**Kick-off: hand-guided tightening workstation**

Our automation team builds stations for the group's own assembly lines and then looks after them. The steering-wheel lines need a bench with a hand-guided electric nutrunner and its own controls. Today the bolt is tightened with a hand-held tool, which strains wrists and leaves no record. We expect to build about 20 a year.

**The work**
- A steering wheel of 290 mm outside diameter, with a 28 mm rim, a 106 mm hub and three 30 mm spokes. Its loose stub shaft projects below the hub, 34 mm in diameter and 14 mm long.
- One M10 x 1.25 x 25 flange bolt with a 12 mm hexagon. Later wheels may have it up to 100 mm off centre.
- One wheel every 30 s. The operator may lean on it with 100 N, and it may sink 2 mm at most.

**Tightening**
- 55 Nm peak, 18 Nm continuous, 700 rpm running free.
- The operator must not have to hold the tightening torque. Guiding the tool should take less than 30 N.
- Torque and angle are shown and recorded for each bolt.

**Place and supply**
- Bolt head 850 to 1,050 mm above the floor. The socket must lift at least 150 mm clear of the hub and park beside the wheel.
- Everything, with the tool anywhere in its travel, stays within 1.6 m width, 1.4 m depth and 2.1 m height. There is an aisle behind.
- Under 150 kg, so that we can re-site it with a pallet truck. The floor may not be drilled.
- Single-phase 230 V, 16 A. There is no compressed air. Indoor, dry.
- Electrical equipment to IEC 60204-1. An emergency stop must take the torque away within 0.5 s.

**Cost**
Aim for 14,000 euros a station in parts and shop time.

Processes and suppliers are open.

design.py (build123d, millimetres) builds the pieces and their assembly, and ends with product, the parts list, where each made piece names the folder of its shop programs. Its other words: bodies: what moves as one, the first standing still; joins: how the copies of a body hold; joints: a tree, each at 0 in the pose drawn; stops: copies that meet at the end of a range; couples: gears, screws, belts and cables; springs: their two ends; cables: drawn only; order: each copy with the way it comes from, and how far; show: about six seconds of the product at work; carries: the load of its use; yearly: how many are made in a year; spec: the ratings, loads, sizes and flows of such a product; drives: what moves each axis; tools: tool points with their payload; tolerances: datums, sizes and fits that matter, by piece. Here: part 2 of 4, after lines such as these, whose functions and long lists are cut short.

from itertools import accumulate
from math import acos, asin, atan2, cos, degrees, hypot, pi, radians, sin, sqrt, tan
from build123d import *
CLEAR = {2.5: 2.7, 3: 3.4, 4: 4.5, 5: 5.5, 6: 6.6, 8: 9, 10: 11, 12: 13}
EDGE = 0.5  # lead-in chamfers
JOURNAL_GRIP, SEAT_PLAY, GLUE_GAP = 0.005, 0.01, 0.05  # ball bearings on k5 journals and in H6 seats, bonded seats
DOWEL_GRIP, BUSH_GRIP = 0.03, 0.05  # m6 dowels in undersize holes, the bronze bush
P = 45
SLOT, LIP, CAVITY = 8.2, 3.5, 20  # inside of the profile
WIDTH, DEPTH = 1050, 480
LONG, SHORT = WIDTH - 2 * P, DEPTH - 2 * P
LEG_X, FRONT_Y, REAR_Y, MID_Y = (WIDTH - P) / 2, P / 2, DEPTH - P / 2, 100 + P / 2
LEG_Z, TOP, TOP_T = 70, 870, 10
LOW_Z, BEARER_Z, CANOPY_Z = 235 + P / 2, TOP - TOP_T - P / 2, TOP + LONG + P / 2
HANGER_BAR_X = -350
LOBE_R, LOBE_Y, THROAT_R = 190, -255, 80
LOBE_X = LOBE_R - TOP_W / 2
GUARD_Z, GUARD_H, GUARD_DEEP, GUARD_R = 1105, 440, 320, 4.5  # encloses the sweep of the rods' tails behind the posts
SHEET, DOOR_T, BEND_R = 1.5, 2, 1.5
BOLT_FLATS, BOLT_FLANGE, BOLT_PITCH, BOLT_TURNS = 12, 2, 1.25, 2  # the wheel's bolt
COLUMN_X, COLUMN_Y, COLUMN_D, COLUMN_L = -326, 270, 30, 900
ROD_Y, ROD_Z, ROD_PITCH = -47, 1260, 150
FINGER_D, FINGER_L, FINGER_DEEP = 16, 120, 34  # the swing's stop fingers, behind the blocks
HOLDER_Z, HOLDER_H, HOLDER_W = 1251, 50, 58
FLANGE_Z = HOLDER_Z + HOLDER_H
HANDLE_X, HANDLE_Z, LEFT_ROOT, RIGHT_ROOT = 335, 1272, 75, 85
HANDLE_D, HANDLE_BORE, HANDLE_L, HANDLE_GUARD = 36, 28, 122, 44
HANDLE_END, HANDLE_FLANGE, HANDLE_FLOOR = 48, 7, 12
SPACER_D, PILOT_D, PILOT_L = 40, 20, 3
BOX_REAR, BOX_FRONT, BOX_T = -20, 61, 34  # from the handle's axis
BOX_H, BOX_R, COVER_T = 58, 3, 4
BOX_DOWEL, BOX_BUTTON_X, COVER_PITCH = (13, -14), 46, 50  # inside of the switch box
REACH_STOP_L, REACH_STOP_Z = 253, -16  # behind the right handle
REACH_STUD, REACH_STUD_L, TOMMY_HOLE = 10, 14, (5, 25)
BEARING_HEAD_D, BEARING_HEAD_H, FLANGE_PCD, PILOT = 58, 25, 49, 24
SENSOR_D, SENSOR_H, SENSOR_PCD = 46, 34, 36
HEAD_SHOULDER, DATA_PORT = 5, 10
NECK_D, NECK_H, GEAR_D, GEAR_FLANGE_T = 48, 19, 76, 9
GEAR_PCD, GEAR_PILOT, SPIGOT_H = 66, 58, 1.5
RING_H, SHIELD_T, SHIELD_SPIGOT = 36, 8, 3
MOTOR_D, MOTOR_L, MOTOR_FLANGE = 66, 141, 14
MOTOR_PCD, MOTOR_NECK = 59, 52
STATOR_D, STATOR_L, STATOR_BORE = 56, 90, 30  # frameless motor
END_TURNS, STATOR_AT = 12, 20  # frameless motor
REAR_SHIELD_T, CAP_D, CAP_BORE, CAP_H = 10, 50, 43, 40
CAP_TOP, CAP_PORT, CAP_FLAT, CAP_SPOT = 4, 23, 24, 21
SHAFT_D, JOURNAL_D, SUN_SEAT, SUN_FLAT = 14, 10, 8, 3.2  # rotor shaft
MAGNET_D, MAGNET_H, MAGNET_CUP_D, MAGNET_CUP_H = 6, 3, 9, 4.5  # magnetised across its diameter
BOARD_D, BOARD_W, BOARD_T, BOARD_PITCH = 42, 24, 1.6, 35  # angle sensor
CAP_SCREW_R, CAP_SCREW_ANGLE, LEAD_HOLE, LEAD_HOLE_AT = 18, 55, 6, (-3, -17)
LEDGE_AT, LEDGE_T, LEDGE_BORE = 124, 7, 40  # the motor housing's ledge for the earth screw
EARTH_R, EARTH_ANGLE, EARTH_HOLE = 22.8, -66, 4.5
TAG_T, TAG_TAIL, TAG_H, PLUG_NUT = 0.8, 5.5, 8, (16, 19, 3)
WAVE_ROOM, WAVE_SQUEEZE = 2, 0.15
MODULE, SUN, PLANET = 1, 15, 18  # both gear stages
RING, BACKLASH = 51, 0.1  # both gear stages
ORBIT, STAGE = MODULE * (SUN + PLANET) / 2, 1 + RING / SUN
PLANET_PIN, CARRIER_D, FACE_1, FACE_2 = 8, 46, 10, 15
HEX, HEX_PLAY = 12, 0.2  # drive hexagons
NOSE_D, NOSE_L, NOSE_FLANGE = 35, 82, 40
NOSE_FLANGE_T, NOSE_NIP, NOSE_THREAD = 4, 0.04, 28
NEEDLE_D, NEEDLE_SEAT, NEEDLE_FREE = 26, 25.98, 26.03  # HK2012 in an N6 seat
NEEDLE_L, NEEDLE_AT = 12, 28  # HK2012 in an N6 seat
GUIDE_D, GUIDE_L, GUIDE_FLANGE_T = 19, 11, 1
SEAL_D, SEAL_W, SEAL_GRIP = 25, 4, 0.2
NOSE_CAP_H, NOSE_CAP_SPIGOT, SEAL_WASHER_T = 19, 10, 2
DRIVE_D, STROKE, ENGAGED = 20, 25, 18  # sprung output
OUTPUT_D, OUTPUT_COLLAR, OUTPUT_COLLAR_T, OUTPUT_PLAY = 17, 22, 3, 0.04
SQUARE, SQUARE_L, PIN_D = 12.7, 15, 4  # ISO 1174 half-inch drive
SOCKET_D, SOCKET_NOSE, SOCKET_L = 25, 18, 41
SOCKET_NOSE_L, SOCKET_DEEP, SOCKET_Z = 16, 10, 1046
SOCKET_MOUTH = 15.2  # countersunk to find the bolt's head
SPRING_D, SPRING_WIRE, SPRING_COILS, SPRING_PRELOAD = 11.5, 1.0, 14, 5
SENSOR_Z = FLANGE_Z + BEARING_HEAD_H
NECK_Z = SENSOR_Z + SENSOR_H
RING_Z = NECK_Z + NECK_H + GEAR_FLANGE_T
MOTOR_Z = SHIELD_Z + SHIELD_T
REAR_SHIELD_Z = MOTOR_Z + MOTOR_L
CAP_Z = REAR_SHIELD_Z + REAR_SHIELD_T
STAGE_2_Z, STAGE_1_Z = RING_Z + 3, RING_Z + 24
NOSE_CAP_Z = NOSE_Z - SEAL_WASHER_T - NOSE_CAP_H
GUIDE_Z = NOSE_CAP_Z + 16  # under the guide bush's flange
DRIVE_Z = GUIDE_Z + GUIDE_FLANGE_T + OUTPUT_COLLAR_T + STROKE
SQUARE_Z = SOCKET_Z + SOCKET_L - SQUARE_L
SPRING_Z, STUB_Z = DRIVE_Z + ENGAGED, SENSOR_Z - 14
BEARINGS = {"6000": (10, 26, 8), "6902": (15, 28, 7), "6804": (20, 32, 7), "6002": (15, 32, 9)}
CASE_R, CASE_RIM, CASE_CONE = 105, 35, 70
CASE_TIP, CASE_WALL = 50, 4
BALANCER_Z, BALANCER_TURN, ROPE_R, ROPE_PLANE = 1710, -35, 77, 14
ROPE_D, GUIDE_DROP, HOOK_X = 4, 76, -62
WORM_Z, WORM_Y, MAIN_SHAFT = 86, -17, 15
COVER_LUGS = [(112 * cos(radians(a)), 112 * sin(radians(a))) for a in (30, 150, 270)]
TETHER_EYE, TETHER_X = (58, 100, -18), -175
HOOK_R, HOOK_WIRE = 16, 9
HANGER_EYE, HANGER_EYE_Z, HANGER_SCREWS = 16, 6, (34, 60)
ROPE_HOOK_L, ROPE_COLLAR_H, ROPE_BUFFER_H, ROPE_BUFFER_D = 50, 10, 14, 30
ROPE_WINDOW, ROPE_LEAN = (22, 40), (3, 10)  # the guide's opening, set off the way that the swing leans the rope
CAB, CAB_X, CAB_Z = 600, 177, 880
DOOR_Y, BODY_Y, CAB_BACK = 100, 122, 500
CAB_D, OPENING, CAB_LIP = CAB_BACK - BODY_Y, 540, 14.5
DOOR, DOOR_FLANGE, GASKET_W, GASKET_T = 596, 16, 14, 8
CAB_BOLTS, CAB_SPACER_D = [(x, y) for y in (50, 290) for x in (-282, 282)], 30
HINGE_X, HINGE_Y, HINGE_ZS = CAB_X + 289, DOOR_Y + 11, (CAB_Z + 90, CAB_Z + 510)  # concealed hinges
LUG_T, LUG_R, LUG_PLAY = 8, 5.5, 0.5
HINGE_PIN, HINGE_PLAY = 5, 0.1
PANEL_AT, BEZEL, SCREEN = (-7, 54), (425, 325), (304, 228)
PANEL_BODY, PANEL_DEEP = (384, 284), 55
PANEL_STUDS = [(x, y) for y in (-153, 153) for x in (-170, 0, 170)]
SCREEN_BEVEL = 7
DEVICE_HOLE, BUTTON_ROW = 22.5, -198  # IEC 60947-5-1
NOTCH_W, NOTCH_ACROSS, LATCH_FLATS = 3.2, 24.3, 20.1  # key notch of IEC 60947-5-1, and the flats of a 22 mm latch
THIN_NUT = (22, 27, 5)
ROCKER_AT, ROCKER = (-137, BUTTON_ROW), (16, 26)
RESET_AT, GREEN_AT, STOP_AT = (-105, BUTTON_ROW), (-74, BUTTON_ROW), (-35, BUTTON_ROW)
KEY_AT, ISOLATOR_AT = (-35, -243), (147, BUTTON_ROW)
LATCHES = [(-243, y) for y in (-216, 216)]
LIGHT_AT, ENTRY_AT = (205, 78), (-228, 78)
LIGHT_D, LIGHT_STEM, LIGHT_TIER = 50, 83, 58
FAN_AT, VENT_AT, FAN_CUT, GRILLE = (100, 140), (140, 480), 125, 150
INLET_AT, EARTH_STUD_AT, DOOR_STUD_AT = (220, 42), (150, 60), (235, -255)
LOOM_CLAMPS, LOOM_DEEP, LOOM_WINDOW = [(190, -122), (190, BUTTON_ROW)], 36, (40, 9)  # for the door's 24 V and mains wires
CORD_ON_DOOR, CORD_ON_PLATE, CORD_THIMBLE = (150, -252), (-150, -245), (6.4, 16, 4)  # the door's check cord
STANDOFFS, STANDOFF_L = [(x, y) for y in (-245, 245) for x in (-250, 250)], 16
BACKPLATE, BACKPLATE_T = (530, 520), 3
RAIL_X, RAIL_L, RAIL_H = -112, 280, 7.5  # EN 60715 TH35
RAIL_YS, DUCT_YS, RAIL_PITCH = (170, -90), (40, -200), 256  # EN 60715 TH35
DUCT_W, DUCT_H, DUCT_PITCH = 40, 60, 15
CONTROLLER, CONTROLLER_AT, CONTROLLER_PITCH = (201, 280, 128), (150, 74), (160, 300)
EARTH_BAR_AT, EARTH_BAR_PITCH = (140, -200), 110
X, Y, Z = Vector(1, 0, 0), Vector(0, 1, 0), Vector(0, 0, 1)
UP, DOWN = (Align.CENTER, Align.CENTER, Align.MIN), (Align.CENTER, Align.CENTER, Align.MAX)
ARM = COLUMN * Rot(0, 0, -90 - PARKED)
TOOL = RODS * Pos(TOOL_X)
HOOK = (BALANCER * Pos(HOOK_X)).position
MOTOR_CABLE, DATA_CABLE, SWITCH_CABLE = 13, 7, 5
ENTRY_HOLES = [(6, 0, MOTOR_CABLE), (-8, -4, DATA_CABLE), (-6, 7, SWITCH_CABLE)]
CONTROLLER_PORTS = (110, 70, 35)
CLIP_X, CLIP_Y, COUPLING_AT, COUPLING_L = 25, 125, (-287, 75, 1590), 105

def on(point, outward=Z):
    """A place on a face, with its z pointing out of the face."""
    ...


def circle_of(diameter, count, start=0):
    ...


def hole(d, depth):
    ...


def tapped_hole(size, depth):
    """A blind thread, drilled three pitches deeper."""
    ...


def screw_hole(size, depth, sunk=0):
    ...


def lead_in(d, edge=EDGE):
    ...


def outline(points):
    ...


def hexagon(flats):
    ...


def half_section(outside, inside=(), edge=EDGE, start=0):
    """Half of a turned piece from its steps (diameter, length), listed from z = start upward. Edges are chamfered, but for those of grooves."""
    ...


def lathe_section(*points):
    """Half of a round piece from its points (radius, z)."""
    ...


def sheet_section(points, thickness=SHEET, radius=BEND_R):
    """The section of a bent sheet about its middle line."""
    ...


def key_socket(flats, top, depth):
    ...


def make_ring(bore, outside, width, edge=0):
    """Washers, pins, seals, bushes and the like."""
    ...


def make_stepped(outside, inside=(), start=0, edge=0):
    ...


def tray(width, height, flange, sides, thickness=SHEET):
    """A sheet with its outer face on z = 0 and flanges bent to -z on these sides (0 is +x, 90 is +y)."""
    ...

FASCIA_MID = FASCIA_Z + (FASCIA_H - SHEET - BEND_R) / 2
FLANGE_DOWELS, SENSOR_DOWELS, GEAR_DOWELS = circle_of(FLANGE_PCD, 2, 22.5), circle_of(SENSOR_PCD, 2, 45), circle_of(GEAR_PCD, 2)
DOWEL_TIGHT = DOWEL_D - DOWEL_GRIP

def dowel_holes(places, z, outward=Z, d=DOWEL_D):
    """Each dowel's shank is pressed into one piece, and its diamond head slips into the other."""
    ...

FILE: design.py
def make_reach_stop():
    """Its rubber tip meets the lower block while the handles are still well clear of the frame; z = 0 is its shoulder."""
    hole_d, hole_at = TOMMY_HOLE
    with BuildPart() as stop:
        revolve(half_section([(REACH_STUD, REACH_STUD_L - 3), (REACH_STUD - 2.4, 3), (FINGER_D, REACH_STOP_L)], edge=1, start=-REACH_STUD_L))
        with Locations(on((FINGER_D / 2, 0, hole_at), X)):
            hole(hole_d, FINGER_D)  # for a tommy bar
    return stop.part


def make_switch_cover():
    with BuildPart() as cover:
        with BuildSketch():
            RectangleRounded(BOX_T, BOX_H, BOX_R)
        extrude(amount=COVER_T)
        with Locations((0, 0, COVER_T)):
            hole(12, COVER_T)
            with GridLocations(0, COVER_PITCH, 1, 2):
                screw_hole(3, COVER_T)
    return cover.part


def spacer(length):
    with BuildPart() as ring:
        revolve(half_section([(SPACER_D, length)], [(CLEAR[10], length)], 1))
        with Locations((0, 0, length)):
            hole(PILOT_D, PILOT_L + 1)
            lead_in(PILOT_D)
    return ring.part


def make_handle_spacer():
    return spacer(LEFT_ROOT - HOLDER_W / 2)


def make_handle_ring():
    return spacer(RIGHT_ROOT - HOLDER_W / 2 - BOX_T)


def make_handle():
    outside = [(PILOT_D - 0.1, PILOT_L), (HANDLE_GUARD, HANDLE_FLANGE), (HANDLE_D, HANDLE_L - 2 * HANDLE_FLANGE), (HANDLE_END, HANDLE_FLANGE)]
    with BuildPart() as handle:
        revolve(half_section(outside, [(CLEAR[10], PILOT_L + HANDLE_L)], 1.5, -PILOT_L))
        with Locations((0, 0, HANDLE_L)):
            hole(HANDLE_BORE, HANDLE_L - HANDLE_FLOOR)
            lead_in(HANDLE_BORE, 1.5)
    return handle.part


def make_thumb_button(height, below):
    return make_stepped([(9, 6), (12, below), (21, height - 4), (17, 4)], [(0, height + below + 4), (9, 2)], -below - 6, 1)


def make_gland():
    """M12."""
    with BuildPart() as gland:
        revolve(half_section([(12, 13.5), (16.7, 16.5)], [(6, 30)], 1.5, -8))
        extrude(hexagon(15), 3.5)
        with Locations((0, 0, 4)):
            hole(6, 5)
    return gland.part


# ---------------------------------------------------------------- nutrunner
CAP_SCREWS = circle_of(2 * CAP_SCREW_R, 2, CAP_SCREW_ANGLE)


def make_motor_cap():
    with BuildPart() as cap:
        revolve(half_section([(CAP_D, CAP_H)], [(CAP_BORE, CAP_H - CAP_TOP), (0, CAP_TOP)], 1))
        with Locations((0, 0, CAP_H)), Locations(*CAP_SCREWS):
            screw_hole(3, CAP_TOP)
        with Locations(on((0, CAP_D / 2, CAP_PORT), Y)):
            hole(CAP_SPOT, CAP_D / 2 - CAP_FLAT)
            hole(16, 8)
    return cap.part


EARTH_SCREW_AT, EARTH_WIRE_AT = (circle_of(2 * r, 1, EARTH_ANGLE)[0] for r in (EARTH_R, EARTH_R - TAG_TAIL))


def make_rear_shield():
    """Its bearing floats: the outer ring slides in the seat, against a wave spring."""
    _, seat, width = BEARINGS["6000"]
    height, deep = REAR_SHIELD_T + SHIELD_SPIGOT, width + WAVE_ROOM
    outside = [(MOTOR_NECK - 0.04, SHIELD_SPIGOT), (MOTOR_D, REAR_SHIELD_T), (CAP_BORE - 0.1, SHIELD_SPIGOT)]
    with BuildPart() as shield:
        revolve(half_section(outside, [(seat + SEAT_PLAY, deep), (22, height - deep), (seat + 1, SHIELD_SPIGOT)], edge=0.3, start=-SHIELD_SPIGOT))
        with Locations((0, 0, REAR_SHIELD_T)), Locations(*circle_of(MOTOR_PCD, 4, 45)):
            screw_hole(3, REAR_SHIELD_T)
        with Locations((0, 0, height)):
            with Locations(LEAD_HOLE_AT):
                hole(LEAD_HOLE, height + SHIELD_SPIGOT)
            with Locations(EARTH_WIRE_AT):
                hole(EARTH_HOLE, height + SHIELD_SPIGOT)
            with Locations(*CAP_SCREWS):
                tapped_hole(3, 10)
            with GridLocations(BOARD_PITCH, 0, 2, 1):
                tapped_hole(2.5, 6)
    return shield.part


def make_motor_housing():
    """It holds the stator, so the earth core ends on it: on the bare ledge above the windings."""
    seat = STATOR_AT + STATOR_L
    inside = [(STATOR_D, seat), (MOTOR_NECK, LEDGE_AT - seat), (LEDGE_BORE, LEDGE_T), (MOTOR_NECK, MOTOR_L - LEDGE_AT - LEDGE_T)]
    with BuildPart() as housing:
        revolve(half_section([(GEAR_D, MOTOR_FLANGE), (MOTOR_D, MOTOR_L - MOTOR_FLANGE)], inside))
        with Locations(*[on(p, -Z) for p in circle_of(GEAR_PCD, 4, 45)]):
            tapped_hole(4, 9)
        with Locations((0, 0, MOTOR_L)), Locations(*circle_of(MOTOR_PCD, 4, 45)):
            tapped_hole(3, 8)
        with Locations((*EARTH_SCREW_AT, LEDGE_AT + LEDGE_T)):
            hole(3, LEDGE_T)
    return housing.part


def make_front_shield():
    """Its bearing locates the rotor, and is bonded in with retaining compound."""
    _, seat, width = BEARINGS["6000"]
    outside = [(GEAR_PILOT - 0.04, SPIGOT_H), (GEAR_D, SHIELD_T), (STATOR_D - 0.04, SHIELD_SPIGOT)]
    with BuildPart() as shield:
        revolve(half_section(outside, [(22, SPIGOT_H + SHIELD_T + SHIELD_SPIGOT - width), (seat + GLUE_GAP, width)], start=-SPIGOT_H))
        with Locations((0, 0, SHIELD_T)), Locations(*circle_of(GEAR_PCD, 4, 45)):
            screw_hole(4, SHIELD_T)
    return shield.part


ROTOR_JOURNALS = MOTOR_Z + SHIELD_SPIGOT - STAGE_1_Z, REAR_SHIELD_Z - SHIELD_SPIGOT - STAGE_1_Z  # the two shoulders
ROTOR_SHAFT_L, ROTOR_STOP = CAP_Z - MAGNET_CUP_H - STAGE_1_Z, MOTOR_Z + STATOR_AT - STAGE_1_Z
ROTOR_SEAT = JOURNAL_D + JOURNAL_GRIP


def make_rotor_shaft():
    front, rear = ROTOR_JOURNALS
    outside = [(SUN_SEAT, FACE_1), (ROTOR_SEAT, front - FACE_1), (SHAFT_D, 10), (SHAFT_D + 3, ROTOR_STOP - front - 10),
               (SHAFT_D - GLUE_GAP, rear - ROTOR_STOP), (ROTOR_SEAT, ROTOR_SHAFT_L - rear)]
    with BuildPart() as shaft:
        revolve(half_section(outside, [(0, ROTOR_SHAFT_L - MAGNET_H), (MAGNET_D + GLUE_GAP, MAGNET_H)], 0.3))
        with Locations((SUN_FLAT, 0)):
            Box(SUN_SEAT, SUN_SEAT, FACE_1, align=(Align.MIN, Align.CENTER, Align.MIN), mode=Mode.SUBTRACT)
    return shaft.part


def make_magnet_cup():
    """Brass keeps the magnet's field out of the steel shaft."""
    with BuildPart() as cup:
        revolve(half_section([(MAGNET_D, MAGNET_H - 0.5), (MAGNET_CUP_D, MAGNET_CUP_H)], edge=0.3, start=0.5 - MAGNET_H))
        with Locations((0, 0, MAGNET_CUP_H)):
            hole(MAGNET_D + GLUE_GAP, MAGNET_H)
    return cup.part


def make_earth_tag():
    """A ring terminal with an upright barrel."""
    with BuildPart() as tag:
        with BuildSketch():
            Circle(3)
            Rectangle(TAG_TAIL, 2.6, align=(Align.MIN, Align.CENTER))
            Circle(1.6, mode=Mode.SUBTRACT)
        extrude(amount=TAG_T)
        with Locations((TAG_TAIL, 0)):
            Cylinder(1.6, TAG_H, align=UP)
    return tag.part


def make_stator():
    turns = (MOTOR_NECK - 2, END_TURNS)
    return make_stepped([turns, (STATOR_D - GLUE_GAP, STATOR_L), turns],
                        [(STATOR_BORE + 3, END_TURNS), (STATOR_BORE, STATOR_L), (STATOR_BORE + 3, END_TURNS)], -END_TURNS, 1)


def make_sensor_board():
    with BuildPart() as board:
        with BuildSketch():
            Circle(BOARD_D / 2)
            Rectangle(BOARD_D + 2, BOARD_W, mode=Mode.INTERSECT)
            with GridLocations(BOARD_PITCH, 0, 2, 1):
                Circle(CLEAR[2.5] / 2, mode=Mode.SUBTRACT)
        extrude(amount=BOARD_T)
    return board.part


PLUG_OUT, PLUG_DROP = 19.5, 34


def make_motor_plug():
    """An angled M17 hybrid connector: z along its thread, the cable leaves toward -y."""
    with BuildPart() as plug:
        revolve(half_section([(16, 10), (20, PLUG_OUT + 9)], edge=1, start=-10))
        with Locations(on((0, -PLUG_DROP, PLUG_OUT), -Y)):
            Cylinder(8.5, PLUG_DROP, align=DOWN)
            Cone(9, 7.5, 8, align=DOWN)
    return plug.part


def gear_outline(teeth, tip, root, thicker, turned=0):
    """Involute teeth of 20 degrees; tip and root are radii."""
    pitch = MODULE * teeth / 2
    base = pitch * cos(radians(20))
    involute = lambda r: tan(acos(base / r)) - acos(base / r)
    half = lambda r: (pi * MODULE / 2 + thicker) / (2 * pitch) + involute(pitch) - involute(max(r, base))
    low, edges = max(root, base), []
    for k in range(teeth):
        at = lambda r, side, k=k: Vector(r, 0).rotate(Axis.Z, turned + k * 360 / teeth + side * degrees(half(r)))
        edges += [Edge.make_three_point_arc(at(low, side), at(pitch, side), at(tip, side)) for side in (-1, 1)]
        edges += [Edge.make_line(at(root, side), at(low, side)) for side in (-1, 1) if low > root]
        edges += [Edge.make_line(at(tip, -1), at(tip, 1)), Edge.make_line(at(root, 1), at(root, -1, k + 1))]
    return Face(Wire(edges))


def spur(teeth, turned=0):
    return gear_outline(teeth, MODULE * (teeth / 2 + 0.9), MODULE * (teeth / 2 - 1.25), -BACKLASH, turned)


def make_ring_gear():
    with BuildPart() as ring:
        revolve(half_section([(GEAR_D, RING_H)], [(GEAR_PILOT, SPIGOT_H + 0.2), (40, RING_H - 2 * SPIGOT_H - 0.4), (GEAR_PILOT, SPIGOT_H + 0.2)]))
        extrude(gear_outline(RING, MODULE * (RING / 2 + 1.25), MODULE * (RING / 2 - 0.7), BACKLASH, 180 / RING), RING_H, dir=Z, mode=Mode.SUBTRACT)
        with Locations((0, 0, RING_H)), Locations(*circle_of(GEAR_PCD, 4, 45)):
            screw_hole(4, RING_H)
        dowel_holes(GEAR_DOWELS, 0, -Z)
    return ring.part


def make_sun():
    with BuildPart() as sun:
        extrude(spur(SUN), FACE_1, dir=Z)
        with BuildSketch():
            Circle((SUN_SEAT + GLUE_GAP) / 2)
            with Locations((SUN_FLAT + GLUE_GAP / 2, 0)):
                Rectangle(SUN_SEAT, SUN_SEAT, align=(Align.MIN, Align.CENTER), mode=Mode.SUBTRACT)
        extrude(amount=FACE_1, mode=Mode.SUBTRACT)
    return sun.part


def make_planet(face):
    with BuildPart() as planet:
        extrude(spur(PLANET, 180 / PLANET), face, dir=Z)
        with Locations((0, 0, face)):
            hole(PLANET_PIN + 0.04, face)
    return planet.part


PLANETS = circle_of(2 * ORBIT, 3)


def carrier_disc(thickness, face):
    """Below z = 0, with three pins for the planets above."""
    with Locations((0, 0, -0.5)):
        Cylinder(CARRIER_D / 2, thickness, align=DOWN)
    with Locations(*PLANETS):
        Cylinder(PLANET_PIN / 2 + 2, 0.5, align=DOWN)
        Cylinder(PLANET_PIN / 2, face, align=UP)


def make_first_carrier():
    """It carries the second stage's sun."""
    drop = STAGE_1_Z - STAGE_2_Z
    with BuildPart() as carrier:
        carrier_disc(drop - FACE_2 - 1, FACE_1)
        extrude(Plane.XY.offset(-drop) * spur(SUN), FACE_2 + 1, dir=Z)
        with Locations((0, 0, -drop)):
            Cylinder(4, 0.5, align=DOWN)
    return carrier.part


CARRIER_SEAT = RING_Z - 4  # top of the output carrier's bearing


def make_output_carrier():
    bore = BEARINGS["6902"][0]
    with BuildPart() as carrier:
        carrier_disc(6, FACE_2)
        with Locations((0, 0, -1)):
            Cylinder(bore / 2 + 2, STAGE_2_Z - 1 - CARRIER_SEAT, align=DOWN)
            Cylinder((bore + JOURNAL_GRIP) / 2, STAGE_2_Z - 1 - NECK_Z, align=DOWN)
        extrude(Plane.XY.offset(NECK_Z - STAGE_2_Z) * hexagon(HEX - 0.05), -13)
    return carrier.part


def make_gear_flange():
    _, seat, width = BEARINGS["6902"]
    top, recess = NECK_H + GEAR_FLANGE_T + SPIGOT_H, CARRIER_SEAT - NECK_Z
    with BuildPart() as flange:
        revolve(half_section([(NECK_D, NECK_H), (GEAR_D, GEAR_FLANGE_T), (GEAR_PILOT - 0.04, SPIGOT_H)],
                             [(PILOT, recess - width), (seat + GLUE_GAP, width), (CARRIER_D + 4, top - recess)]))
        with Locations(*[on((*p, NECK_H), -Z) for p in circle_of(GEAR_PCD, 4, 45)]):
            screw_hole(4, GEAR_FLANGE_T)
        with Locations(*[on(p, -Z) for p in circle_of(SENSOR_PCD, 4)]):
            tapped_hole(5, 11)
        dowel_holes(SENSOR_DOWELS, 0, -Z, DOWEL_TIGHT)
        dowel_holes(GEAR_DOWELS, NECK_H + GEAR_FLANGE_T, Z, DOWEL_TIGHT)
    return flange.part


def make_transducer_body():
    with BuildPart() as body:
        revolve(half_section([(PILOT - 0.04, 1.5), (SENSOR_D, SENSOR_H - 9), (SENSOR_D - 2, 2), (SENSOR_D, 7), (PILOT - 0.04, 1.5)],
                             [(19.05, 12), (26.5, 10.1), (19.05, SENSOR_H - 19.1)], 0.3, -1.5))
        with Locations((0, 0, SENSOR_H)), Locations(*circle_of(SENSOR_PCD, 4)):
            screw_hole(5, SENSOR_H)
        dowel_holes(SENSOR_DOWELS, 0, -Z)
        dowel_holes(SENSOR_DOWELS, SENSOR_H)
    return body.part


def make_transducer_shaft():
    with BuildPart() as shaft:
        revolve(half_section([(19, 12.05), (26, 10), (19, SENSOR_H - 20.55)], edge=0, start=-1.5))
        extrude(Plane.XY.offset(-1.5) * hexagon(HEX - 0.05), STUB_Z - SENSOR_Z + 1.5)
        key_socket(HEX, SENSOR_H, 14)
    return shaft.part


def make_data_plug():
    """An angled M12 connector on the transducer: z points away from the spindle, the cable leaves toward +y."""
    with BuildPart() as plug:
        revolve(half_section([(14, 17)], edge=1))
        with Locations(on((0, 14, 10), Y)):
            Cylinder(5.5, 14, align=DOWN)
    return plug.part


def make_bearing_head():
    """Its recess nips the nose's flange and the drive bearing."""
    recess = NOSE_FLANGE_T - NOSE_NIP
    with BuildPart() as head:
        revolve(half_section([(BEARING_HEAD_D, BEARING_HEAD_H)], [(NOSE_FLANGE, recess), (PILOT, BEARING_HEAD_H - recess)]))
        rim, top = BEARING_HEAD_D / 2, BEARING_HEAD_H
        revolve(lathe_section((rim, top - HEAD_SHOULDER), (rim, top), (rim - HEAD_SHOULDER, top)), mode=Mode.SUBTRACT)
        with Locations(*[on(p, -Z) for p in circle_of(SENSOR_PCD, 4)]):
            screw_hole(5, BEARING_HEAD_H, 13)
        with Locations(*[on(p, -Z) for p in circle_of(FLANGE_PCD, 4, 45)]):
            tapped_hole(5, 12)
        dowel_holes(FLANGE_DOWELS, 0, -Z)
        dowel_holes(SENSOR_DOWELS, BEARING_HEAD_H, Z, DOWEL_TIGHT)
    return head.part


def make_nose():
    _, seat, width = BEARINGS["6804"]
    length, thread = NOSE_L + NOSE_FLANGE_T, NOSE_CAP_SPIGOT - SEAL_WASHER_T + 1
    inside = [(NOSE_THREAD, thread), (NOSE_THREAD + 0.4, 3), (NEEDLE_D - 1, NEEDLE_AT - thread - 3), (NEEDLE_SEAT, NEEDLE_L + 2),
              (NEEDLE_D + 2, length - width - NEEDLE_AT - NEEDLE_L - 2), (seat + SEAT_PLAY, width)]
    with BuildPart() as nose:
        revolve(half_section([(NOSE_D - 0.04, NOSE_L), (NOSE_FLANGE - 0.04, NOSE_FLANGE_T)], inside, 0.4))
    return nose.part


def make_nose_cap():
    guide = GUIDE_Z - NOSE_CAP_Z
    outside = [(NOSE_D, NOSE_CAP_H), (NOSE_THREAD - 1.6, 2), (NOSE_THREAD, NOSE_CAP_SPIGOT - 2)]
    with BuildPart() as cap:
        revolve(half_section(outside, [(SEAL_D, SEAL_W), (GUIDE_D, guide - SEAL_W), (OUTPUT_COLLAR + 1, NOSE_CAP_H + NOSE_CAP_SPIGOT - guide)]))
        with Locations(*[on(way * NOSE_D / 2 + Z * 9, way) for way in (Y, -Y)]):
            hole(4, 3)  # for a hook spanner
    return cap.part


def make_guide_bush():
    """z = 0 is under its flange. Pressing it in closes the bore to its running size."""
    with BuildPart() as bush:
        revolve(half_section([(GUIDE_D + BUSH_GRIP, GUIDE_L), (OUTPUT_COLLAR + 0.5, GUIDE_FLANGE_T)],
                             [(OUTPUT_D + BUSH_GRIP, GUIDE_L + GUIDE_FLANGE_T)], 0.3, -GUIDE_L))
    return bush.part


DRIVE_L, DRIVE_SHOULDER, DRIVE_HEX = SENSOR_Z - 2 - DRIVE_Z, FLANGE_Z + NOSE_FLANGE_T - DRIVE_Z, HEX + HEX_PLAY / 2


def drive_hexagon():
    with BuildSketch(mode=Mode.PRIVATE) as section:
        RegularPolygon(DRIVE_HEX / 2, 6, major_radius=False)
        fillet(section.vertices(), EDGE)
    return section.sketch


def make_drive_sleeve():
    width = BEARINGS["6804"][2]
    outside = [(DRIVE_D, DRIVE_SHOULDER - width - 1.3), (DRIVE_D - 1, 1.3), (DRIVE_D + JOURNAL_GRIP, width),
               (DRIVE_D + 3, DRIVE_L - DRIVE_SHOULDER)]  # groove for DIN 471 20
    with BuildPart() as sleeve:
        revolve(half_section(outside, [(HEX + HEX_PLAY, DRIVE_L)]))
        extrude(drive_hexagon(), DRIVE_L, mode=Mode.SUBTRACT)
    return sleeve.part


OUTPUT_L, OUTPUT_SHOULDER = SPRING_Z - SQUARE_Z, GUIDE_Z + GUIDE_FLANGE_T - SQUARE_Z
OUTPUT_HEX, OUTPUT_HEX_L, OUTPUT_SQUARE = HEX - HEX_PLAY + 0.05, OUTPUT_L - OUTPUT_SHOULDER - OUTPUT_COLLAR_T, SQUARE - 0.1


def output_shaft_section():
    return half_section([(OUTPUT_D - OUTPUT_PLAY, OUTPUT_SHOULDER), (OUTPUT_COLLAR, OUTPUT_COLLAR_T), (14.5, OUTPUT_HEX_L)])


def make_output_shaft():
    with BuildPart() as shaft:
        revolve(output_shaft_section())
        with BuildSketch(Plane.XY.offset(OUTPUT_L - OUTPUT_HEX_L)):
            Circle(OUTPUT_D)
            RegularPolygon(OUTPUT_HEX / 2, 6, major_radius=False, mode=Mode.SUBTRACT)
        extrude(amount=OUTPUT_L, mode=Mode.SUBTRACT)
        with BuildSketch():
            Circle(OUTPUT_D)
            Rectangle(OUTPUT_SQUARE, OUTPUT_SQUARE, mode=Mode.SUBTRACT)
        extrude(amount=SQUARE_L, mode=Mode.SUBTRACT)
        with Locations(on((SQUARE / 2, 0, SQUARE_L / 2), X)):
            hole(PIN_D + 0.2, SQUARE)
    return shaft.part


def make_output_spring():
    return make_ring(SPRING_D - 2 * SPRING_WIRE, SPRING_D, STUB_Z - SPRING_Z)


SOCKET_PIN_Z, SOCKET_GROOVE = SOCKET_L - SQUARE_L / 2, (21, 4.6)
SOCKET_HEX, SOCKET_SQUARE, SOCKET_BORES = BOLT_FLATS + 0.15, SQUARE + 0.15, (12.2, 13)


def socket_section():
    (groove, width), (nose, drive) = SOCKET_GROOVE, SOCKET_BORES
    below, step = SOCKET_PIN_Z - width / 2, SOCKET_L - SQUARE_L - 4
    return lathe_section((nose / 2, (SOCKET_MOUTH - nose) / 2), (SOCKET_MOUTH / 2, 0),
                         (SOCKET_NOSE / 2 - EDGE, 0), (SOCKET_NOSE / 2, EDGE), (SOCKET_NOSE / 2, SOCKET_NOSE_L),
                         (SOCKET_D / 2, SOCKET_NOSE_L + (SOCKET_D - SOCKET_NOSE) / 2),
                         (SOCKET_D / 2, below), (groove / 2, below), (groove / 2, below + width), (SOCKET_D / 2, below + width),
                         (SOCKET_D / 2, SOCKET_L - EDGE), (SOCKET_D / 2 - EDGE, SOCKET_L),
                         (drive / 2, SOCKET_L), (drive / 2, step), (nose / 2, step))


def make_socket():
    with BuildPart() as socket:
        revolve(socket_section())
        extrude(hexagon(SOCKET_HEX), SOCKET_DEEP, mode=Mode.SUBTRACT)
        with Locations((0, 0, SOCKET_L)):
            Box(SOCKET_SQUARE, SOCKET_SQUARE, SQUARE_L + 1, align=DOWN, mode=Mode.SUBTRACT)
        with Locations(on((SOCKET_D / 2, 0, SOCKET_PIN_Z), X)):
            hole(PIN_D + 0.2, SOCKET_D)
    return socket.part


def make_o_ring(bore, cord):
    with BuildPart() as ring:
        Torus((bore + cord) / 2, cord / 2)
    return ring.part


# ---------------------------------------------------------------- spring balancer, a bought unit
HOOK_SEAT, LOCK_AT = 96, (-66, 12, 56)  # top of the case's hook boss, and the drum lock


def make_balancer_case():
    inner = CASE_R - CASE_WALL
    with BuildPart() as case:
        revolve(lathe_section((0, -CASE_RIM), (CASE_R, -CASE_RIM), (CASE_R, 0), (CASE_TIP, CASE_CONE), (0, CASE_CONE)))
        with Locations((0, -4, CASE_CONE - 8)):
            Box(54, 54, 40, align=UP)  # worm box
        with Locations((0, 0, WORM_Z + 16)):
            Cylinder(14, 4, align=UP)
        with BuildSketch(Plane.XZ.offset(GUIDE_DROP)):  # rope guide
            Polygon((-ROPE_R - 20, -22), (-30, -22), (-30, 44), (-ROPE_R - 6, 44), (-ROPE_R - 20, 30), align=None)
        extrude(amount=-22)
        with BuildSketch(Plane.XZ.offset(-52)):  # bridge that carries the drum lock
            Polygon((LOCK_AT[0], 20), (-20, 20), (-20, CASE_CONE - 2), (-56, CASE_CONE - 2), (LOCK_AT[0], 63), align=None)
        extrude(amount=112)
        with Locations(on((LOCK_AT[0], -48, LOCK_AT[2] - 3), Y)):
            Cylinder(7, 34, align=UP)  # boss under the drum lock
        with Locations(on((HOOK_X, HOOK_SEAT, 0), Y)):
            Cylinder(13, 32, align=DOWN)
        with Locations(*[(x, y, -CASE_RIM) for x, y in COVER_LUGS]):
            Cylinder(9, 14, align=UP)
        with Locations(TETHER_EYE):
            Cylinder(16, 8)
            Cylinder(6, 8, mode=Mode.SUBTRACT)
        revolve(lathe_section((0, -CASE_RIM), (inner, -CASE_RIM), (inner, -1), (CASE_TIP - 2, CASE_CONE - CASE_WALL), (0, CASE_CONE - CASE_WALL)),
                mode=Mode.SUBTRACT)
        with Locations((0, 0, WORM_Z + 14)):
            hole(MAIN_SHAFT + 0.05, 40)
        with Locations((0, 0, WORM_Z + 20)):
            hole(12, 3)
        with Locations((0, 0, WORM_Z)):
            Cylinder(14, 12, mode=Mode.SUBTRACT)
        with Locations(on((-27, WORM_Y, WORM_Z), -X)):
            hole(10.05, 54)
        with BuildSketch(Plane.XZ.offset(GUIDE_DROP)):
            with Locations((-ROPE_R - ROPE_LEAN[0], ROPE_PLANE - ROPE_LEAN[1])):
                RectangleRounded(*ROPE_WINDOW, 6)
        extrude(amount=-50, mode=Mode.SUBTRACT)
        with Locations(on((HOOK_X, HOOK_SEAT, 0), Y)):
            hole(10, 12)
        with Locations(*[on((x, y, -CASE_RIM), -Z) for x, y in COVER_LUGS]):
            hole(5, 14)
        with Locations(on(LOCK_AT, -X)):
            hole(6, 8)
    return case.part


def make_balancer_cover():
    with BuildPart() as cover:
        revolve(lathe_section((CASE_R, 0), (CASE_R, -5), (CASE_R - 8, -5), (78, -16), (26, -16), (26, -12), (0, -12), (0, -8),
                              (MAIN_SHAFT / 2 + 0.03, -8), (MAIN_SHAFT / 2 + 0.03, 0), (14, 0), (14, -8), (30, -8), (30, -13), (77, -13),
                              (CASE_R - 10, -2), (CASE_R - 10, 0)))
        with Locations(*COVER_LUGS):
            Cylinder(9, 5, align=DOWN)
            screw_hole(5, 5)
    return cover.part


DRUM_GROOVES = [(ROPE_R - 6.5 * k, ROPE_PLANE + 8 * k) for k in range(-1, 6)]


def make_balancer_drum():
    _, seat, width = BEARINGS["6002"]
    grooves = [p for r, z in DRUM_GROOVES for p in ((r - 2.2, z - 2.5), (r - 2.2, z + 2.5), (r - 0.5, z + 2.5), (r - 0.5, z + 5.5))]
    top = grooves[-1][1]
    with BuildPart() as drum:
        revolve(lathe_section((seat / 2, 0), (21, 0), (21, top - 12), (36, top - 12), (74, 0), (92, 0), (92, grooves[0][1]), *grooves,
                              (seat / 2, top), (seat / 2, top - width), (13, top - width), (13, width), (seat / 2, width)))
    return drum.part


DRUM_TOP, SPRING_CASE_R, SPRING_CASE_H = DRUM_GROOVES[-1][1] + 5.5, 84, 30


def make_spring_case():
    return make_stepped([(2 * SPRING_CASE_R, SPRING_CASE_H - 1.5), (184, 1.5)], [(32, 1.5), (2 * SPRING_CASE_R - 3, SPRING_CASE_H - 1.5)],
                        -SPRING_CASE_H)


SPIRAL_IN, SPIRAL_OUT, SPIRAL_T, SPIRAL_HALF_TURNS = 12, SPRING_CASE_R - 1.5, 1.2, 15


def make_spiral_spring():
    step = (SPIRAL_OUT - SPIRAL_T - SPIRAL_IN) / SPIRAL_HALF_TURNS
    with BuildPart() as spring:
        with BuildSketch():
            with BuildLine():
                for lean in (0, SPIRAL_T):
                    for k in range(SPIRAL_HALF_TURNS):
                        CenterArc((step / 2 * (1 if k % 2 else -1), 0), SPIRAL_IN + lean + (k + 0.5) * step, 180 * (k % 2), 180)
                Line((SPIRAL_IN, 0), (SPIRAL_IN + SPIRAL_T, 0))
                Line((SPIRAL_T - SPIRAL_OUT, 0), (-SPIRAL_OUT, 0))
            make_face()
        extrude(amount=SPRING_CASE_H - 6, dir=Z)
    return spring.part


def make_balancer_shaft():
    """With the spring's arbor and the worm wheel."""
    return make_stepped([(MAIN_SHAFT, 14), (2 * SPIRAL_IN, 26), (19, 2), (MAIN_SHAFT, WORM_Z - 5), (23.8, 10), (MAIN_SHAFT, 8)], start=-CASE_RIM - 7)


def make_balancer_worm():
    with BuildPart() as worm:
        revolve(half_section([(14, 1), (10, 54)], edge=0, start=-55))
        extrude(hexagon(14), 10)
    return worm.part


def make_lock_pin():
    with BuildPart() as pin:
        revolve(half_section([(6, 8), (10, 9)], edge=EDGE, start=-8))
        with Locations((0, 0, 5)):
            Cylinder(2, 44, rotation=(0, 90, 0))
    return pin.part


HOOK_RISE = CANOPY_Z + HANGER_EYE_Z - HANGER_EYE / 2 + HOOK_WIRE - HOOK_R - HOOK_WIRE / 2 + 0.3 - BALANCER_Z - HOOK_SEAT


def make_swivel_hook():
    with BuildPart() as hook:
        with BuildSketch(Plane.XY.offset(HOOK_RISE)):
            with Locations(Pos(0, -HOOK_R) * Rot(0, 0, 180)):
                Circle(HOOK_WIRE / 2)
        revolve(axis=Axis((0, 0, HOOK_RISE), -X), revolution_arc=295)
        revolve(half_section([(10, 12), (16, 5), (7, HOOK_RISE - HOOK_R - 6)], edge=0, start=-12))
    return hook.part

def make_rope_hook():
    """z = 0 is the axis of the pin that it holds up."""
    with BuildPart() as hook:
        with BuildSketch(Plane.XZ):
            with Locations((0, 11)):
                SlotOverall(44, 26, rotation=90)
                SlotOverall(28, 12, rotation=90, mode=Mode.SUBTRACT)
        extrude(amount=4, both=True)
        fillet(hook.edges().filter_by(Plane.XZ), 2.5)
        with Locations((0, 0, 29)):
            Cylinder(3.5, 6, align=UP)
        with Locations((0, 0, 34)):
            Cylinder(8, ROPE_HOOK_L - 34, align=UP)
    return hook.part


# ---------------------------------------------------------------- cabinet: x = 0 is its middle, y = 0 the body's front
ZONE, WALL_MID, LIP_MID = SHEET + BEND_R, (CAB - SHEET) / 2, (OPENING + SHEET) / 2
LIP_L, FLANGE_END = OPENING - 0.6, OPENING / 2 + ZONE + 1


def make_cabinet_shell():
    """Back and both sides, with the flanges and lips that the door seals on."""
    def wrap(*front):
        side = [*front, (WALL_MID, SHEET / 2), (WALL_MID, CAB_D - SHEET / 2)]
        return sheet_section([*side, *[(-x, y) for x, y in side[::-1]]])

    with BuildPart() as shell:
        extrude(wrap((FLANGE_END, SHEET / 2)), CAB, dir=Z)
        extrude(Plane.XY.offset((CAB - LIP_L) / 2) * wrap((LIP_MID, -CAB_LIP), (LIP_MID, SHEET / 2)), LIP_L, dir=Z)
        with Locations(on((-CAB / 2, *FAN_AT), -X), on((CAB / 2, *VENT_AT), X)):
            Box(FAN_CUT, FAN_CUT, SHEET, align=DOWN, mode=Mode.SUBTRACT)
        with Locations(on((-CAB / 2, *INLET_AT), -X)):
            hole(DEVICE_HOLE, SHEET)
        with Locations(*[on((x, CAB_D, CAB / 2 + z), Y) for x, z in STANDOFFS]):
            hole(8.7, SHEET)
    return shell.part


def cabinet_end(holes):
    """Roof or floor: z = 0 is its outer face, the flange goes down."""
    inner = CAB / 2 - SHEET
    flange = [(2 * ZONE, -SHEET / 2), (SHEET / 2, -SHEET / 2)]
    with BuildPart() as end:
        with BuildSketch():
            with Locations((0, (ZONE + 1 + CAB_D - SHEET) / 2)):
                RectangleRounded(2 * inner, CAB_D - SHEET - ZONE - 1, BEND_R)
        extrude(amount=-SHEET)
        extrude(Plane.YZ * sheet_section([*flange, (SHEET / 2, FLANGE_END - CAB / 2)]), FLANGE_END, both=True)
        extrude(Plane.YZ * sheet_section([*flange, (SHEET / 2, LIP_MID - CAB / 2), (-CAB_LIP, LIP_MID - CAB / 2)]), LIP_L / 2, both=True)
        for place, d in holes:
            with Locations(place):
                hole(d, SHEET)
    return end.part


def make_cabinet_roof():
    return cabinet_end([(LIGHT_AT, DEVICE_HOLE), (ENTRY_AT, 32.5)])


def make_cabinet_floor():
    return cabinet_end([(place, 8.7) for place in CAB_BOLTS])


def make_cabinet_spacer():
    with BuildPart() as ring:
        revolve(half_section([(CAB_SPACER_D, CAB_Z - TOP)], [(CLEAR[6], CAB_Z - TOP)]))
    return ring.part


NOTCH_TO = NOTCH_ACROSS - DEVICE_HOLE / 2


def device_cutout():
    with BuildSketch(mode=Mode.PRIVATE) as cutout:
        Circle(DEVICE_HOLE / 2)
        Rectangle(NOTCH_W, NOTCH_TO, align=(Align.CENTER, Align.MIN))
    return cutout.sketch


def flatted_round(d, flats):
    with BuildSketch(mode=Mode.PRIVATE) as section:
        Circle(d / 2)
        Rectangle(flats, 2 * d, mode=Mode.INTERSECT)
    return section.sketch


def make_door():
    """z = 0 is its front, y is up. Notches and flats keep the switches and latches from turning."""
    with BuildPart() as door:
        tray(DOOR, DOOR, DOOR_FLANGE, (0, 90, 180, 270), DOOR_T)
        with Locations(PANEL_AT):
            Box(PANEL_BODY[0] + 2, PANEL_BODY[1] + 2, DOOR_T, align=DOWN, mode=Mode.SUBTRACT)
            with Locations(*PANEL_STUDS):
                screw_hole(4, DOOR_T)
        with BuildSketch():
            with Locations(RESET_AT, GREEN_AT, STOP_AT, KEY_AT, ISOLATOR_AT):
                add(device_cutout())
            with Locations(*LATCHES):
                add(flatted_round(DEVICE_HOLE, LATCH_FLATS))
            with Locations(ROCKER_AT):
                Rectangle(*ROCKER)
        extrude(amount=-DOOR_T, mode=Mode.SUBTRACT)
    return door.part


def make_door_gasket():
    with BuildPart() as gasket:
        with BuildSketch():
            RectangleRounded(2 * LIP_MID + GASKET_W, 2 * LIP_MID + GASKET_W, GASKET_W)
            RectangleRounded(2 * LIP_MID - GASKET_W, 2 * LIP_MID - GASKET_W, 2, mode=Mode.SUBTRACT)
        extrude(amount=-GASKET_T)
    return gasket.part


def make_body_lug():
    """It sits in the corner of flange and lip, and is cranked so that the door's flange passes behind the pin."""
    back, lip = BODY_Y - HINGE_Y, CAB_X + OPENING / 2 + SHEET - HINGE_X
    with BuildPart() as lug:
        with BuildSketch():
            Circle(LUG_R)
            Polygon((0, -LUG_R), (0, 4), (-9, 4), (-9, back), (lip + BEND_R, back), (lip, back - BEND_R), (lip, -1), (-11, -1), (-10, -LUG_R),
                    align=None)
            Circle(HINGE_PIN / 2, mode=Mode.SUBTRACT)
        extrude(amount=LUG_T, dir=Z)
    return lug.part


def make_door_lug():
    front = DOOR_Y + DOOR_T - HINGE_Y
    with BuildPart() as lug:
        with BuildSketch():
            Circle(LUG_R)
            Polygon((-LUG_R, 0), (-9, front), (LUG_R, front), (LUG_R, 0), align=None)
            Circle((HINGE_PIN + HINGE_PLAY) / 2, mode=Mode.SUBTRACT)
        extrude(amount=LUG_T, dir=Z)
    return lug.part


RAIL_SCREWS = [(RAIL_X + side * RAIL_PITCH / 2, y) for y in RAIL_YS for side in (-1, 1)]
DUCT_SCREWS = [(RAIL_X + side * RAIL_PITCH / 2, y) for y in DUCT_YS for side in (-1, 1)]
CONTROLLER_SCREWS = [(CONTROLLER_AT[0] + sx * CONTROLLER_PITCH[0] / 2, CONTROLLER_AT[1] + sy * CONTROLLER_PITCH[1] / 2) for sy in (-1, 1)
                     for sx in (-1, 1)]
EARTH_BAR_SCREWS = [(EARTH_BAR_AT[0] + side * EARTH_BAR_PITCH / 2, EARTH_BAR_AT[1]) for side in (-1, 1)]


def make_backplate():
    """z = 0 is its front, y is up."""
    with BuildPart() as plate:
        with BuildSketch():
            RectangleRounded(*BACKPLATE, 5)
        extrude(amount=-BACKPLATE_T)
        with Locations(*STANDOFFS, CORD_ON_PLATE):
            screw_hole(6, BACKPLATE_T)
        with Locations(*RAIL_SCREWS, *DUCT_SCREWS, *CONTROLLER_SCREWS, *EARTH_BAR_SCREWS):
            hole(5, BACKPLATE_T)
    return plate.part


# ---- bought for the door: z = 0 is the face that they lie on
def make_touch_panel():
    with BuildPart() as panel:
        with BuildSketch():
            RectangleRounded(*BEZEL, 4)
        extrude(amount=8)
        chamfer(panel.edges().group_by(Axis.Z)[-1], 1.5)
        with Locations((0, 4, 8)):
            Box(*SCREEN, 5, align=DOWN, mode=Mode.SUBTRACT)
        for z, wider in ((5, 0), (8, 2 * SCREEN_BEVEL)):
            with BuildSketch(Plane((0, 4, z))):
                Rectangle(SCREEN[0] + wider, SCREEN[1] + wider)
        loft(mode=Mode.SUBTRACT)
        Box(*PANEL_BODY, PANEL_DEEP, align=DOWN)
        with Locations(*PANEL_STUDS):
            Cylinder(2, 8, align=DOWN)
        with Locations((0, 70, -PANEL_DEEP)), GridLocations(20, 0, 13, 1):
            Box(6, 70, 2, align=UP, mode=Mode.SUBTRACT)
    return panel.part


def make_screen():
    with BuildPart() as screen:
        Box(*SCREEN, 2, align=UP)
    return screen.part


LEGEND_T, BARREL = 1.5, 16
BLOCK, ISOLATOR = (30, 38, 36), (50, 56, 55)


def make_legend_holder():
    with BuildPart() as holder:
        with BuildSketch():
            Circle(15)
            Rectangle(30, 29, align=(Align.CENTER, Align.MIN))
            add(device_cutout(), mode=Mode.SUBTRACT)
        extrude(amount=LEGEND_T)
        with Locations((0, 22.5, LEGEND_T)):
            Box(26, 9, 0.6, align=DOWN, mode=Mode.SUBTRACT)
    return holder.part


def make_legend():
    with BuildPart() as legend:
        Box(26, 9, 0.6, align=DOWN)
    return legend.part


def key_lug(through):
    """The lug under a 22 mm head, which lies in the cut-out's notch."""
    Box(NOTCH_W - 0.2, NOTCH_TO - 0.3, through - 0.2, align=(Align.CENTER, Align.MIN, Align.MAX))


def make_push_button():
    with BuildPart() as button:
        revolve(half_section([(22, BARREL), (28, 7), (23, 4)], edge=1, start=-BARREL))
        key_lug(LEGEND_T + DOOR_T)
    return button.part


def make_mushroom_button():
    with BuildPart() as button:
        revolve(half_section([(22, BARREL), (28, 8), (20, 8), (42, 11)], edge=0, start=-BARREL))
        fillet(button.edges().group_by(Axis.Z)[-1], 7)
        key_lug(LEGEND_T + DOOR_T)
    return button.part


def make_key_switch():
    """With its key in it and the spare hanging on the ring."""
    with BuildPart() as switch:
        revolve(half_section([(22, BARREL), (28, 7), (20, 5)], edge=1, start=-BARREL))
        key_lug(DOOR_T)
        with BuildSketch(Plane.YZ):
            with Locations((0, 14)):
                Rectangle(8, 10)
            with Locations((0, 26)):
                Circle(10)
        extrude(amount=1, both=True)
        with BuildSketch(Plane.XY.offset(29)):
            with Locations((1, -13)):
                Circle(11)
                Circle(9.5, mode=Mode.SUBTRACT)
            with Locations(Pos(4, -30) * Rot(0, 0, 12)):
                Circle(9)
                Rectangle(7, 32, align=(Align.CENTER, Align.MAX))
        extrude(amount=2)
    return switch.part


def switch_body(width, height, depth, collar):
    """It sits on the barrel of a 22 mm device from behind."""
    Cylinder(14, collar, align=DOWN)
    with Locations((0, 0, -collar)):
        Box(width, height, depth, align=DOWN)
    hole(22, collar)
    with Locations((0, 0, -collar - depth)), GridLocations(width / 2, height - 12, 2, 2):
        Cylinder(3, 2, align=UP, mode=Mode.SUBTRACT)


def make_contact_block():
    with BuildPart() as block:
        switch_body(*BLOCK, BARREL)
    return block.part


def barrel_spline(length, mode):
    """The rib by which the isolator's body is keyed to its barrel."""
    with Locations((0, -12, 0)):
        Box(3, 2.5, length, align=(Align.CENTER, Align.MIN, Align.MAX), mode=mode)


def make_isolator():
    """It latches onto the barrel behind the lock nut."""
    with BuildPart() as body:
        switch_body(*ISOLATOR, BARREL - THIN_NUT[2])
        barrel_spline(BARREL - THIN_NUT[2], Mode.ADD)
    return body.part


def make_isolator_plate():
    with BuildPart() as plate:
        with BuildSketch():
            RectangleRounded(64, 62, 4)
        extrude(amount=9)
        chamfer(plate.edges().group_by(Axis.Z)[-1], 1)
        with BuildSketch(Plane.XY.offset(8)):
            RectangleRounded(58, 56, 2)
        extrude(amount=1, mode=Mode.SUBTRACT)
        Cylinder(11, BARREL, align=DOWN)
        key_lug(DOOR_T)
        barrel_spline(BARREL, Mode.SUBTRACT)
    return plate.part


def make_isolator_knob():
    with BuildPart() as knob:
        Cone(23, 21, 10, align=UP)
        with BuildSketch(Plane.XY.offset(10)):
            SlotOverall(42, 11)
        extrude(amount=15)
        fillet(knob.edges().group_by(Axis.Z)[-1], 2)
    return knob.part


def snap_barbs(width, length, sheet):
    """Two barbs that catch behind a sheet on z = 0."""
    for side in (-1, 1):
        barb = [(side * (width / 2 - 1), -sheet), (side * (width / 2 + 0.6), -sheet), (side * (width / 2 - 1), -sheet - 6)]
        extrude(Plane.XZ * outline(barb), length / 2, both=True)


def make_rocker_switch():
    with BuildPart() as switch:
        Box(ROCKER[0] + 4, ROCKER[1] + 4, 2, align=UP)
        Box(ROCKER[0] - 0.2, ROCKER[1] - 0.2, 20, align=DOWN)
        extrude(Plane.YZ * outline([(-11, 2), (11, 2), (11, 7), (0, 3.5), (-11, 3)]), 6, both=True)
        snap_barbs(ROCKER[0], 6, DOOR_T)
    return switch.part


LATCH_GRIP, CAM_L, CAM_W = BODY_Y + SHEET - DOOR_Y, 45, 18
CAM_T, CAM_RAMP = 4, 3.6


def make_latch_body():
    with BuildPart() as body:
        with BuildSketch():
            RectangleRounded(34, 34, 3)
        extrude(amount=6)
        chamfer(body.edges().group_by(Axis.Z)[-1], 1)
        extrude(flatted_round(22, LATCH_FLATS - 0.2), 0.1 - LATCH_GRIP)
        with Locations((0, 0, 6)):
            hole(18.1, 6)
            hole(14.1, LATCH_GRIP + 6)
    return body.part


def make_latch_insert():
    with BuildPart() as insert:
        revolve(half_section([(14, LATCH_GRIP), (18, 5)], edge=0, start=-LATCH_GRIP))
        with Locations((0, 0, 5)):
            Box(2, 18, 2.5, align=DOWN, mode=Mode.SUBTRACT)
        with Locations((0, 0, -LATCH_GRIP)):
            Box(9, 9, 3, align=DOWN)
        with Locations(on((0, 0, -LATCH_GRIP - 3), -Z)):
            hole(6, 12)
    return insert.part


def make_latch_cam():
    """Its tongue is ramped all round, to draw the door onto its gasket."""
    with BuildPart() as cam:
        with BuildSketch(Plane.XY.offset(-CAM_RAMP)) as tongue:
            SlotCenterPoint(((CAM_W / 2 - CAM_L) / 2, 0), (0, 0), CAM_W)
        extrude(amount=CAM_RAMP - CAM_T)
        extrude(tongue.sketch, CAM_RAMP, taper=63)
        with BuildSketch():
            SlotCenterPoint((-4, 0), (0, 0), CAM_W + 2)
        extrude(amount=-CAM_T)
        Box(9.05, 9.05, CAM_T, align=DOWN, mode=Mode.SUBTRACT)
    return cam.part


def make_loom_clamp():
    """z = 0 is the flange of the stud that it stands on; the wires pass along x."""
    (width, height), middle = LOOM_WINDOW, LOOM_DEEP - DOOR_T - 1
    with BuildPart() as clamp:
        with BuildSketch(Plane.YZ.offset(10)):
            RectangleRounded(width + 6, middle + height / 2 + 3, 2, align=(Align.CENTER, Align.MIN))
            with Locations((0, middle)):
                RectangleRounded(width, height, 2, mode=Mode.SUBTRACT)
            with Locations((0, 14)):
                RectangleRounded(width - 4, 20, 3, mode=Mode.SUBTRACT)
        extrude(amount=10)
        with BuildSketch():
            SlotCenterPoint((4, 0), (0, 0), 18)
            Circle(CLEAR[6] / 2, mode=Mode.SUBTRACT)
        extrude(amount=CORD_THIMBLE[2])
    return clamp.part


def make_cable_lug():
    with BuildPart() as lug:
        with BuildSketch():
            Circle(6)
            Rectangle(6, 20, align=(Align.CENTER, Align.MAX))
            Circle(3.2, mode=Mode.SUBTRACT)
        extrude(amount=1)
        with Locations(on((0, -20, 3), -Y)):
            Cylinder(2.9, 10, align=DOWN)
    return lug.part


# ---- bought for the walls and the backplate
def make_grille(depth):
    """Filter grille, with the fan or only the filter's frame behind it."""
    with BuildPart() as grille:
        with BuildSketch():
            RectangleRounded(GRILLE, GRILLE, 6)
        extrude(amount=12)
        with Locations((0, 0, 12)), GridLocations(0, 11, 1, 12):
            Box(GRILLE - 10, 6, 9, align=DOWN, mode=Mode.SUBTRACT)
        Box(FAN_CUT - 0.4, FAN_CUT - 0.4, depth, align=DOWN)
        with Locations((0, 0, 4)):
            hole(FAN_CUT - 12, depth + 4)
        if depth > 20:
            with Locations((0, 0, -depth)):
                Cylinder(22, 25, align=UP)
                with PolarLocations(40, 7):
                    Box(38, 26, 2, rotation=(30, 0, 0), align=(Align.CENTER, Align.MIN, Align.MIN))
        snap_barbs(FAN_CUT, 20, SHEET)
    return grille.part


def clamp_ears(z, span, height):
    """The two ears of a cable clamp, with their screw heads."""
    with Locations((0, 0, z)):
        Box(span, height, height)
    with Locations(*[on((side * (span - height) / 2, -height / 2, z), -Y) for side in (-1, 1)]):
        Cylinder(height / 3, height / 4, align=UP)


def make_cable_entry():
    with BuildPart() as entry:
        with BuildSketch():
            RectangleRounded(56, 50, 5)
        extrude(amount=12)
        revolve(half_section([(32, 10), (36, 32)], edge=2, start=-10))
        clamp_ears(27, 46, 9)
        for x, y, d in ENTRY_HOLES:
            with Locations((x, y, 32)):
                hole(d, 42)
    return entry.part


def make_light_foot():
    with BuildPart() as foot:
        revolve(lathe_section((4, -10), (11, -10), (11, 0), (35, 0), (35, 9), (12.5, 16), (12.5, LIGHT_STEM - 13), (LIGHT_D / 2, LIGHT_STEM - 13),
                              (LIGHT_D / 2, LIGHT_STEM), (0, LIGHT_STEM), (0, LIGHT_STEM - 8), (4, LIGHT_STEM - 8)))
    return foot.part


def make_light_tier():
    """With the seam of its bayonet ring."""
    return make_stepped([(LIGHT_D, 7), (LIGHT_D - 1.6, 1.2), (LIGHT_D, LIGHT_TIER - 8.2)], [(0, 2), (LIGHT_D - 4, LIGHT_TIER - 2)], edge=EDGE)


def make_buzzer():
    return make_stepped([(LIGHT_D, 14), (LIGHT_D - 2, 46), (LIGHT_D + 1, 13)], edge=1)


def make_device_rail():
    with BuildPart() as rail:
        side = [(17.5, RAIL_H - 0.5), (13, RAIL_H - 0.5), (13, 0.5)]
        extrude(Plane.YZ * sheet_section([*side, *[(-y, z) for y, z in side[::-1]]], 1, 0.5), RAIL_L / 2, both=True)
        with Locations((0, 0, 1)), GridLocations(RAIL_PITCH, 0, 2, 1):
            screw_hole(5, 1)
    return rail.part


def make_wire_duct():
    with BuildPart() as duct:
        Box(RAIL_L, DUCT_W, DUCT_H, align=UP)
        with Locations((0, 0, 2)):
            Box(RAIL_L, DUCT_W - 3, DUCT_H, align=UP, mode=Mode.SUBTRACT)
            with GridLocations(RAIL_PITCH, 0, 2, 1):
                screw_hole(5, 2)
        with Locations((0, 0, 10)), GridLocations(DUCT_PITCH, 0, 17, 1):
            Box(9, DUCT_W, DUCT_H, align=UP, mode=Mode.SUBTRACT)
    return duct.part


def make_rail_device(device):
    """z = 0 is the top of the rail, which its clip grips."""
    _, _, width, height, depth = device
    side = [(17.5, 0), (17.5, -1), (16.9, -1), (18.5, -4), (21, -4), (21, 0), (height / 2, 0), (height / 2, 0.75 * depth),
            (height / 2 - 16, 0.75 * depth), (height / 2 - 16, depth)]
    poles = max(2, int(width // 12))
    with BuildPart() as unit:
        extrude(Plane.YZ * outline([*side, *[(-y, z) for y, z in side[::-1]]]), width / 2, both=True)
        with Locations((0, 0, 0.75 * depth)), GridLocations(width / poles, height - 16, poles, 2):
            hole(5, 3)
    return unit.part


def make_controller():
    width, height, depth = CONTROLLER
    with BuildPart() as controller:
        Box(width, height + 40, 2, align=UP)
        Box(width, height, depth, align=UP)
        with Locations((0, 0, 2)), GridLocations(*CONTROLLER_PITCH, 2, 2):
            screw_hole(5, 2)
        with Locations((0, 0, 25)), GridLocations(12, height, 14, 2):
            Box(6, 6, 40, mode=Mode.SUBTRACT)
        with Locations((0, 60, depth)):
            Box(90, 30, 1.5, align=DOWN, mode=Mode.SUBTRACT)
        with Locations(*[on((-width / 2, y, 105), -X) for y in CONTROLLER_PORTS]):
            Cylinder(11, 25, align=UP)
    return controller.part


def make_earth_bar():
    with BuildPart() as bar:
        Box(EARTH_BAR_PITCH + 16, 12, 2, align=UP)
        Box(EARTH_BAR_PITCH - 16, 12, 22, align=UP)
        with Locations((0, 0, 2)), GridLocations(EARTH_BAR_PITCH, 0, 2, 1):
            screw_hole(5, 2)
        with Locations((0, 0, 22)), GridLocations(DUCT_PITCH, 0, 6, 1):
            hole(6, 2)
    return bar.part


def make_cable_clip():
    """A saddle under the hanger bar: z points up, the cables pass along y."""
    with BuildPart() as clip:
        with BuildSketch(Plane.XZ):
            with Locations((13, -1.5)):
                Rectangle(46, 3)
            with Locations((CLIP_X, -11)):
                RectangleRounded(36, 22, 7)
                RectangleRounded(31, 16, 5, mode=Mode.SUBTRACT)
        extrude(amount=8, both=True)
        screw_hole(5, 3)
    return clip.part


def make_coupling_socket():
    with BuildPart() as socket:
        revolve(half_section([(24, 30), (22, 35), (18, COUPLING_L - 65)], edge=1))
        clamp_ears(COUPLING_L - 5, 30, 7)
        with Locations((0, 0, COUPLING_L)):
            hole(MOTOR_CABLE, 12)
    return socket.part


# ---------------------------------------------------------------- places
def along_x(y, z):
    return Pos(-LONG / 2, y, z) * Rot(0, 90, 0)


def along_y(x, z, start=P):
    return Pos(x, start, z) * Rot(-90, 0, 0)


def end_bolts(places, length):
    """The heads lie behind the lips of the next profile's slot."""
    return [place * end for place in places for end in (on((0, 0, -LIP), -Z), on((0, 0, length + LIP)))]


def up(z, x=0, y=0):
    """On the spindle's axis."""
    return TOOL * Pos(x, y, z)


SIDES, ROWS = (-LEG_X, LEG_X), (FRONT_Y, REAR_Y)
FEET = [(x, y) for y in ROWS for x in SIDES]
LOW_RAILS, BEARER_RAILS, CANOPY_RAILS = ([along_x(y, z) for y in ROWS] for z in (LOW_Z, BEARER_Z, CANOPY_Z))
CROSS_RAILS = [along_y(-LEG_X, LOW_Z), along_y(LEG_X, LOW_Z), along_y(COLUMN_X, BEARER_Z), along_y(HANGER_BAR_X, CANOPY_Z)]
SIDE_BEARERS, CANOPY_ARMS = [along_y(x, BEARER_Z) for x in SIDES], [along_y(x, CANOPY_Z, 0) for x in SIDES]
MID_POSTS = [Pos(x, MID_Y, TOP) for x in SIDES]
UNDER = TOP - TOP_T
NEST = Pos(LOBE_X, LOBE_Y, TOP)
FASCIA = on((0, -SHEET, FASCIA_MID), -Y)
GUARD = Pos(0, DEPTH, GUARD_Z)
HANGER = Pos(HANGER_BAR_X + P / 2, HOOK.Y, CANOPY_Z)
ALONG_Y = Rot(0, 0, 90)
CLIP = Pos(HANGER_BAR_X, CLIP_Y, CANOPY_Z - P / 2)
BLOCKS = [ARM * Pos(0, 0, ROD_Z + k * ROD_PITCH) for k in (0, 1)]
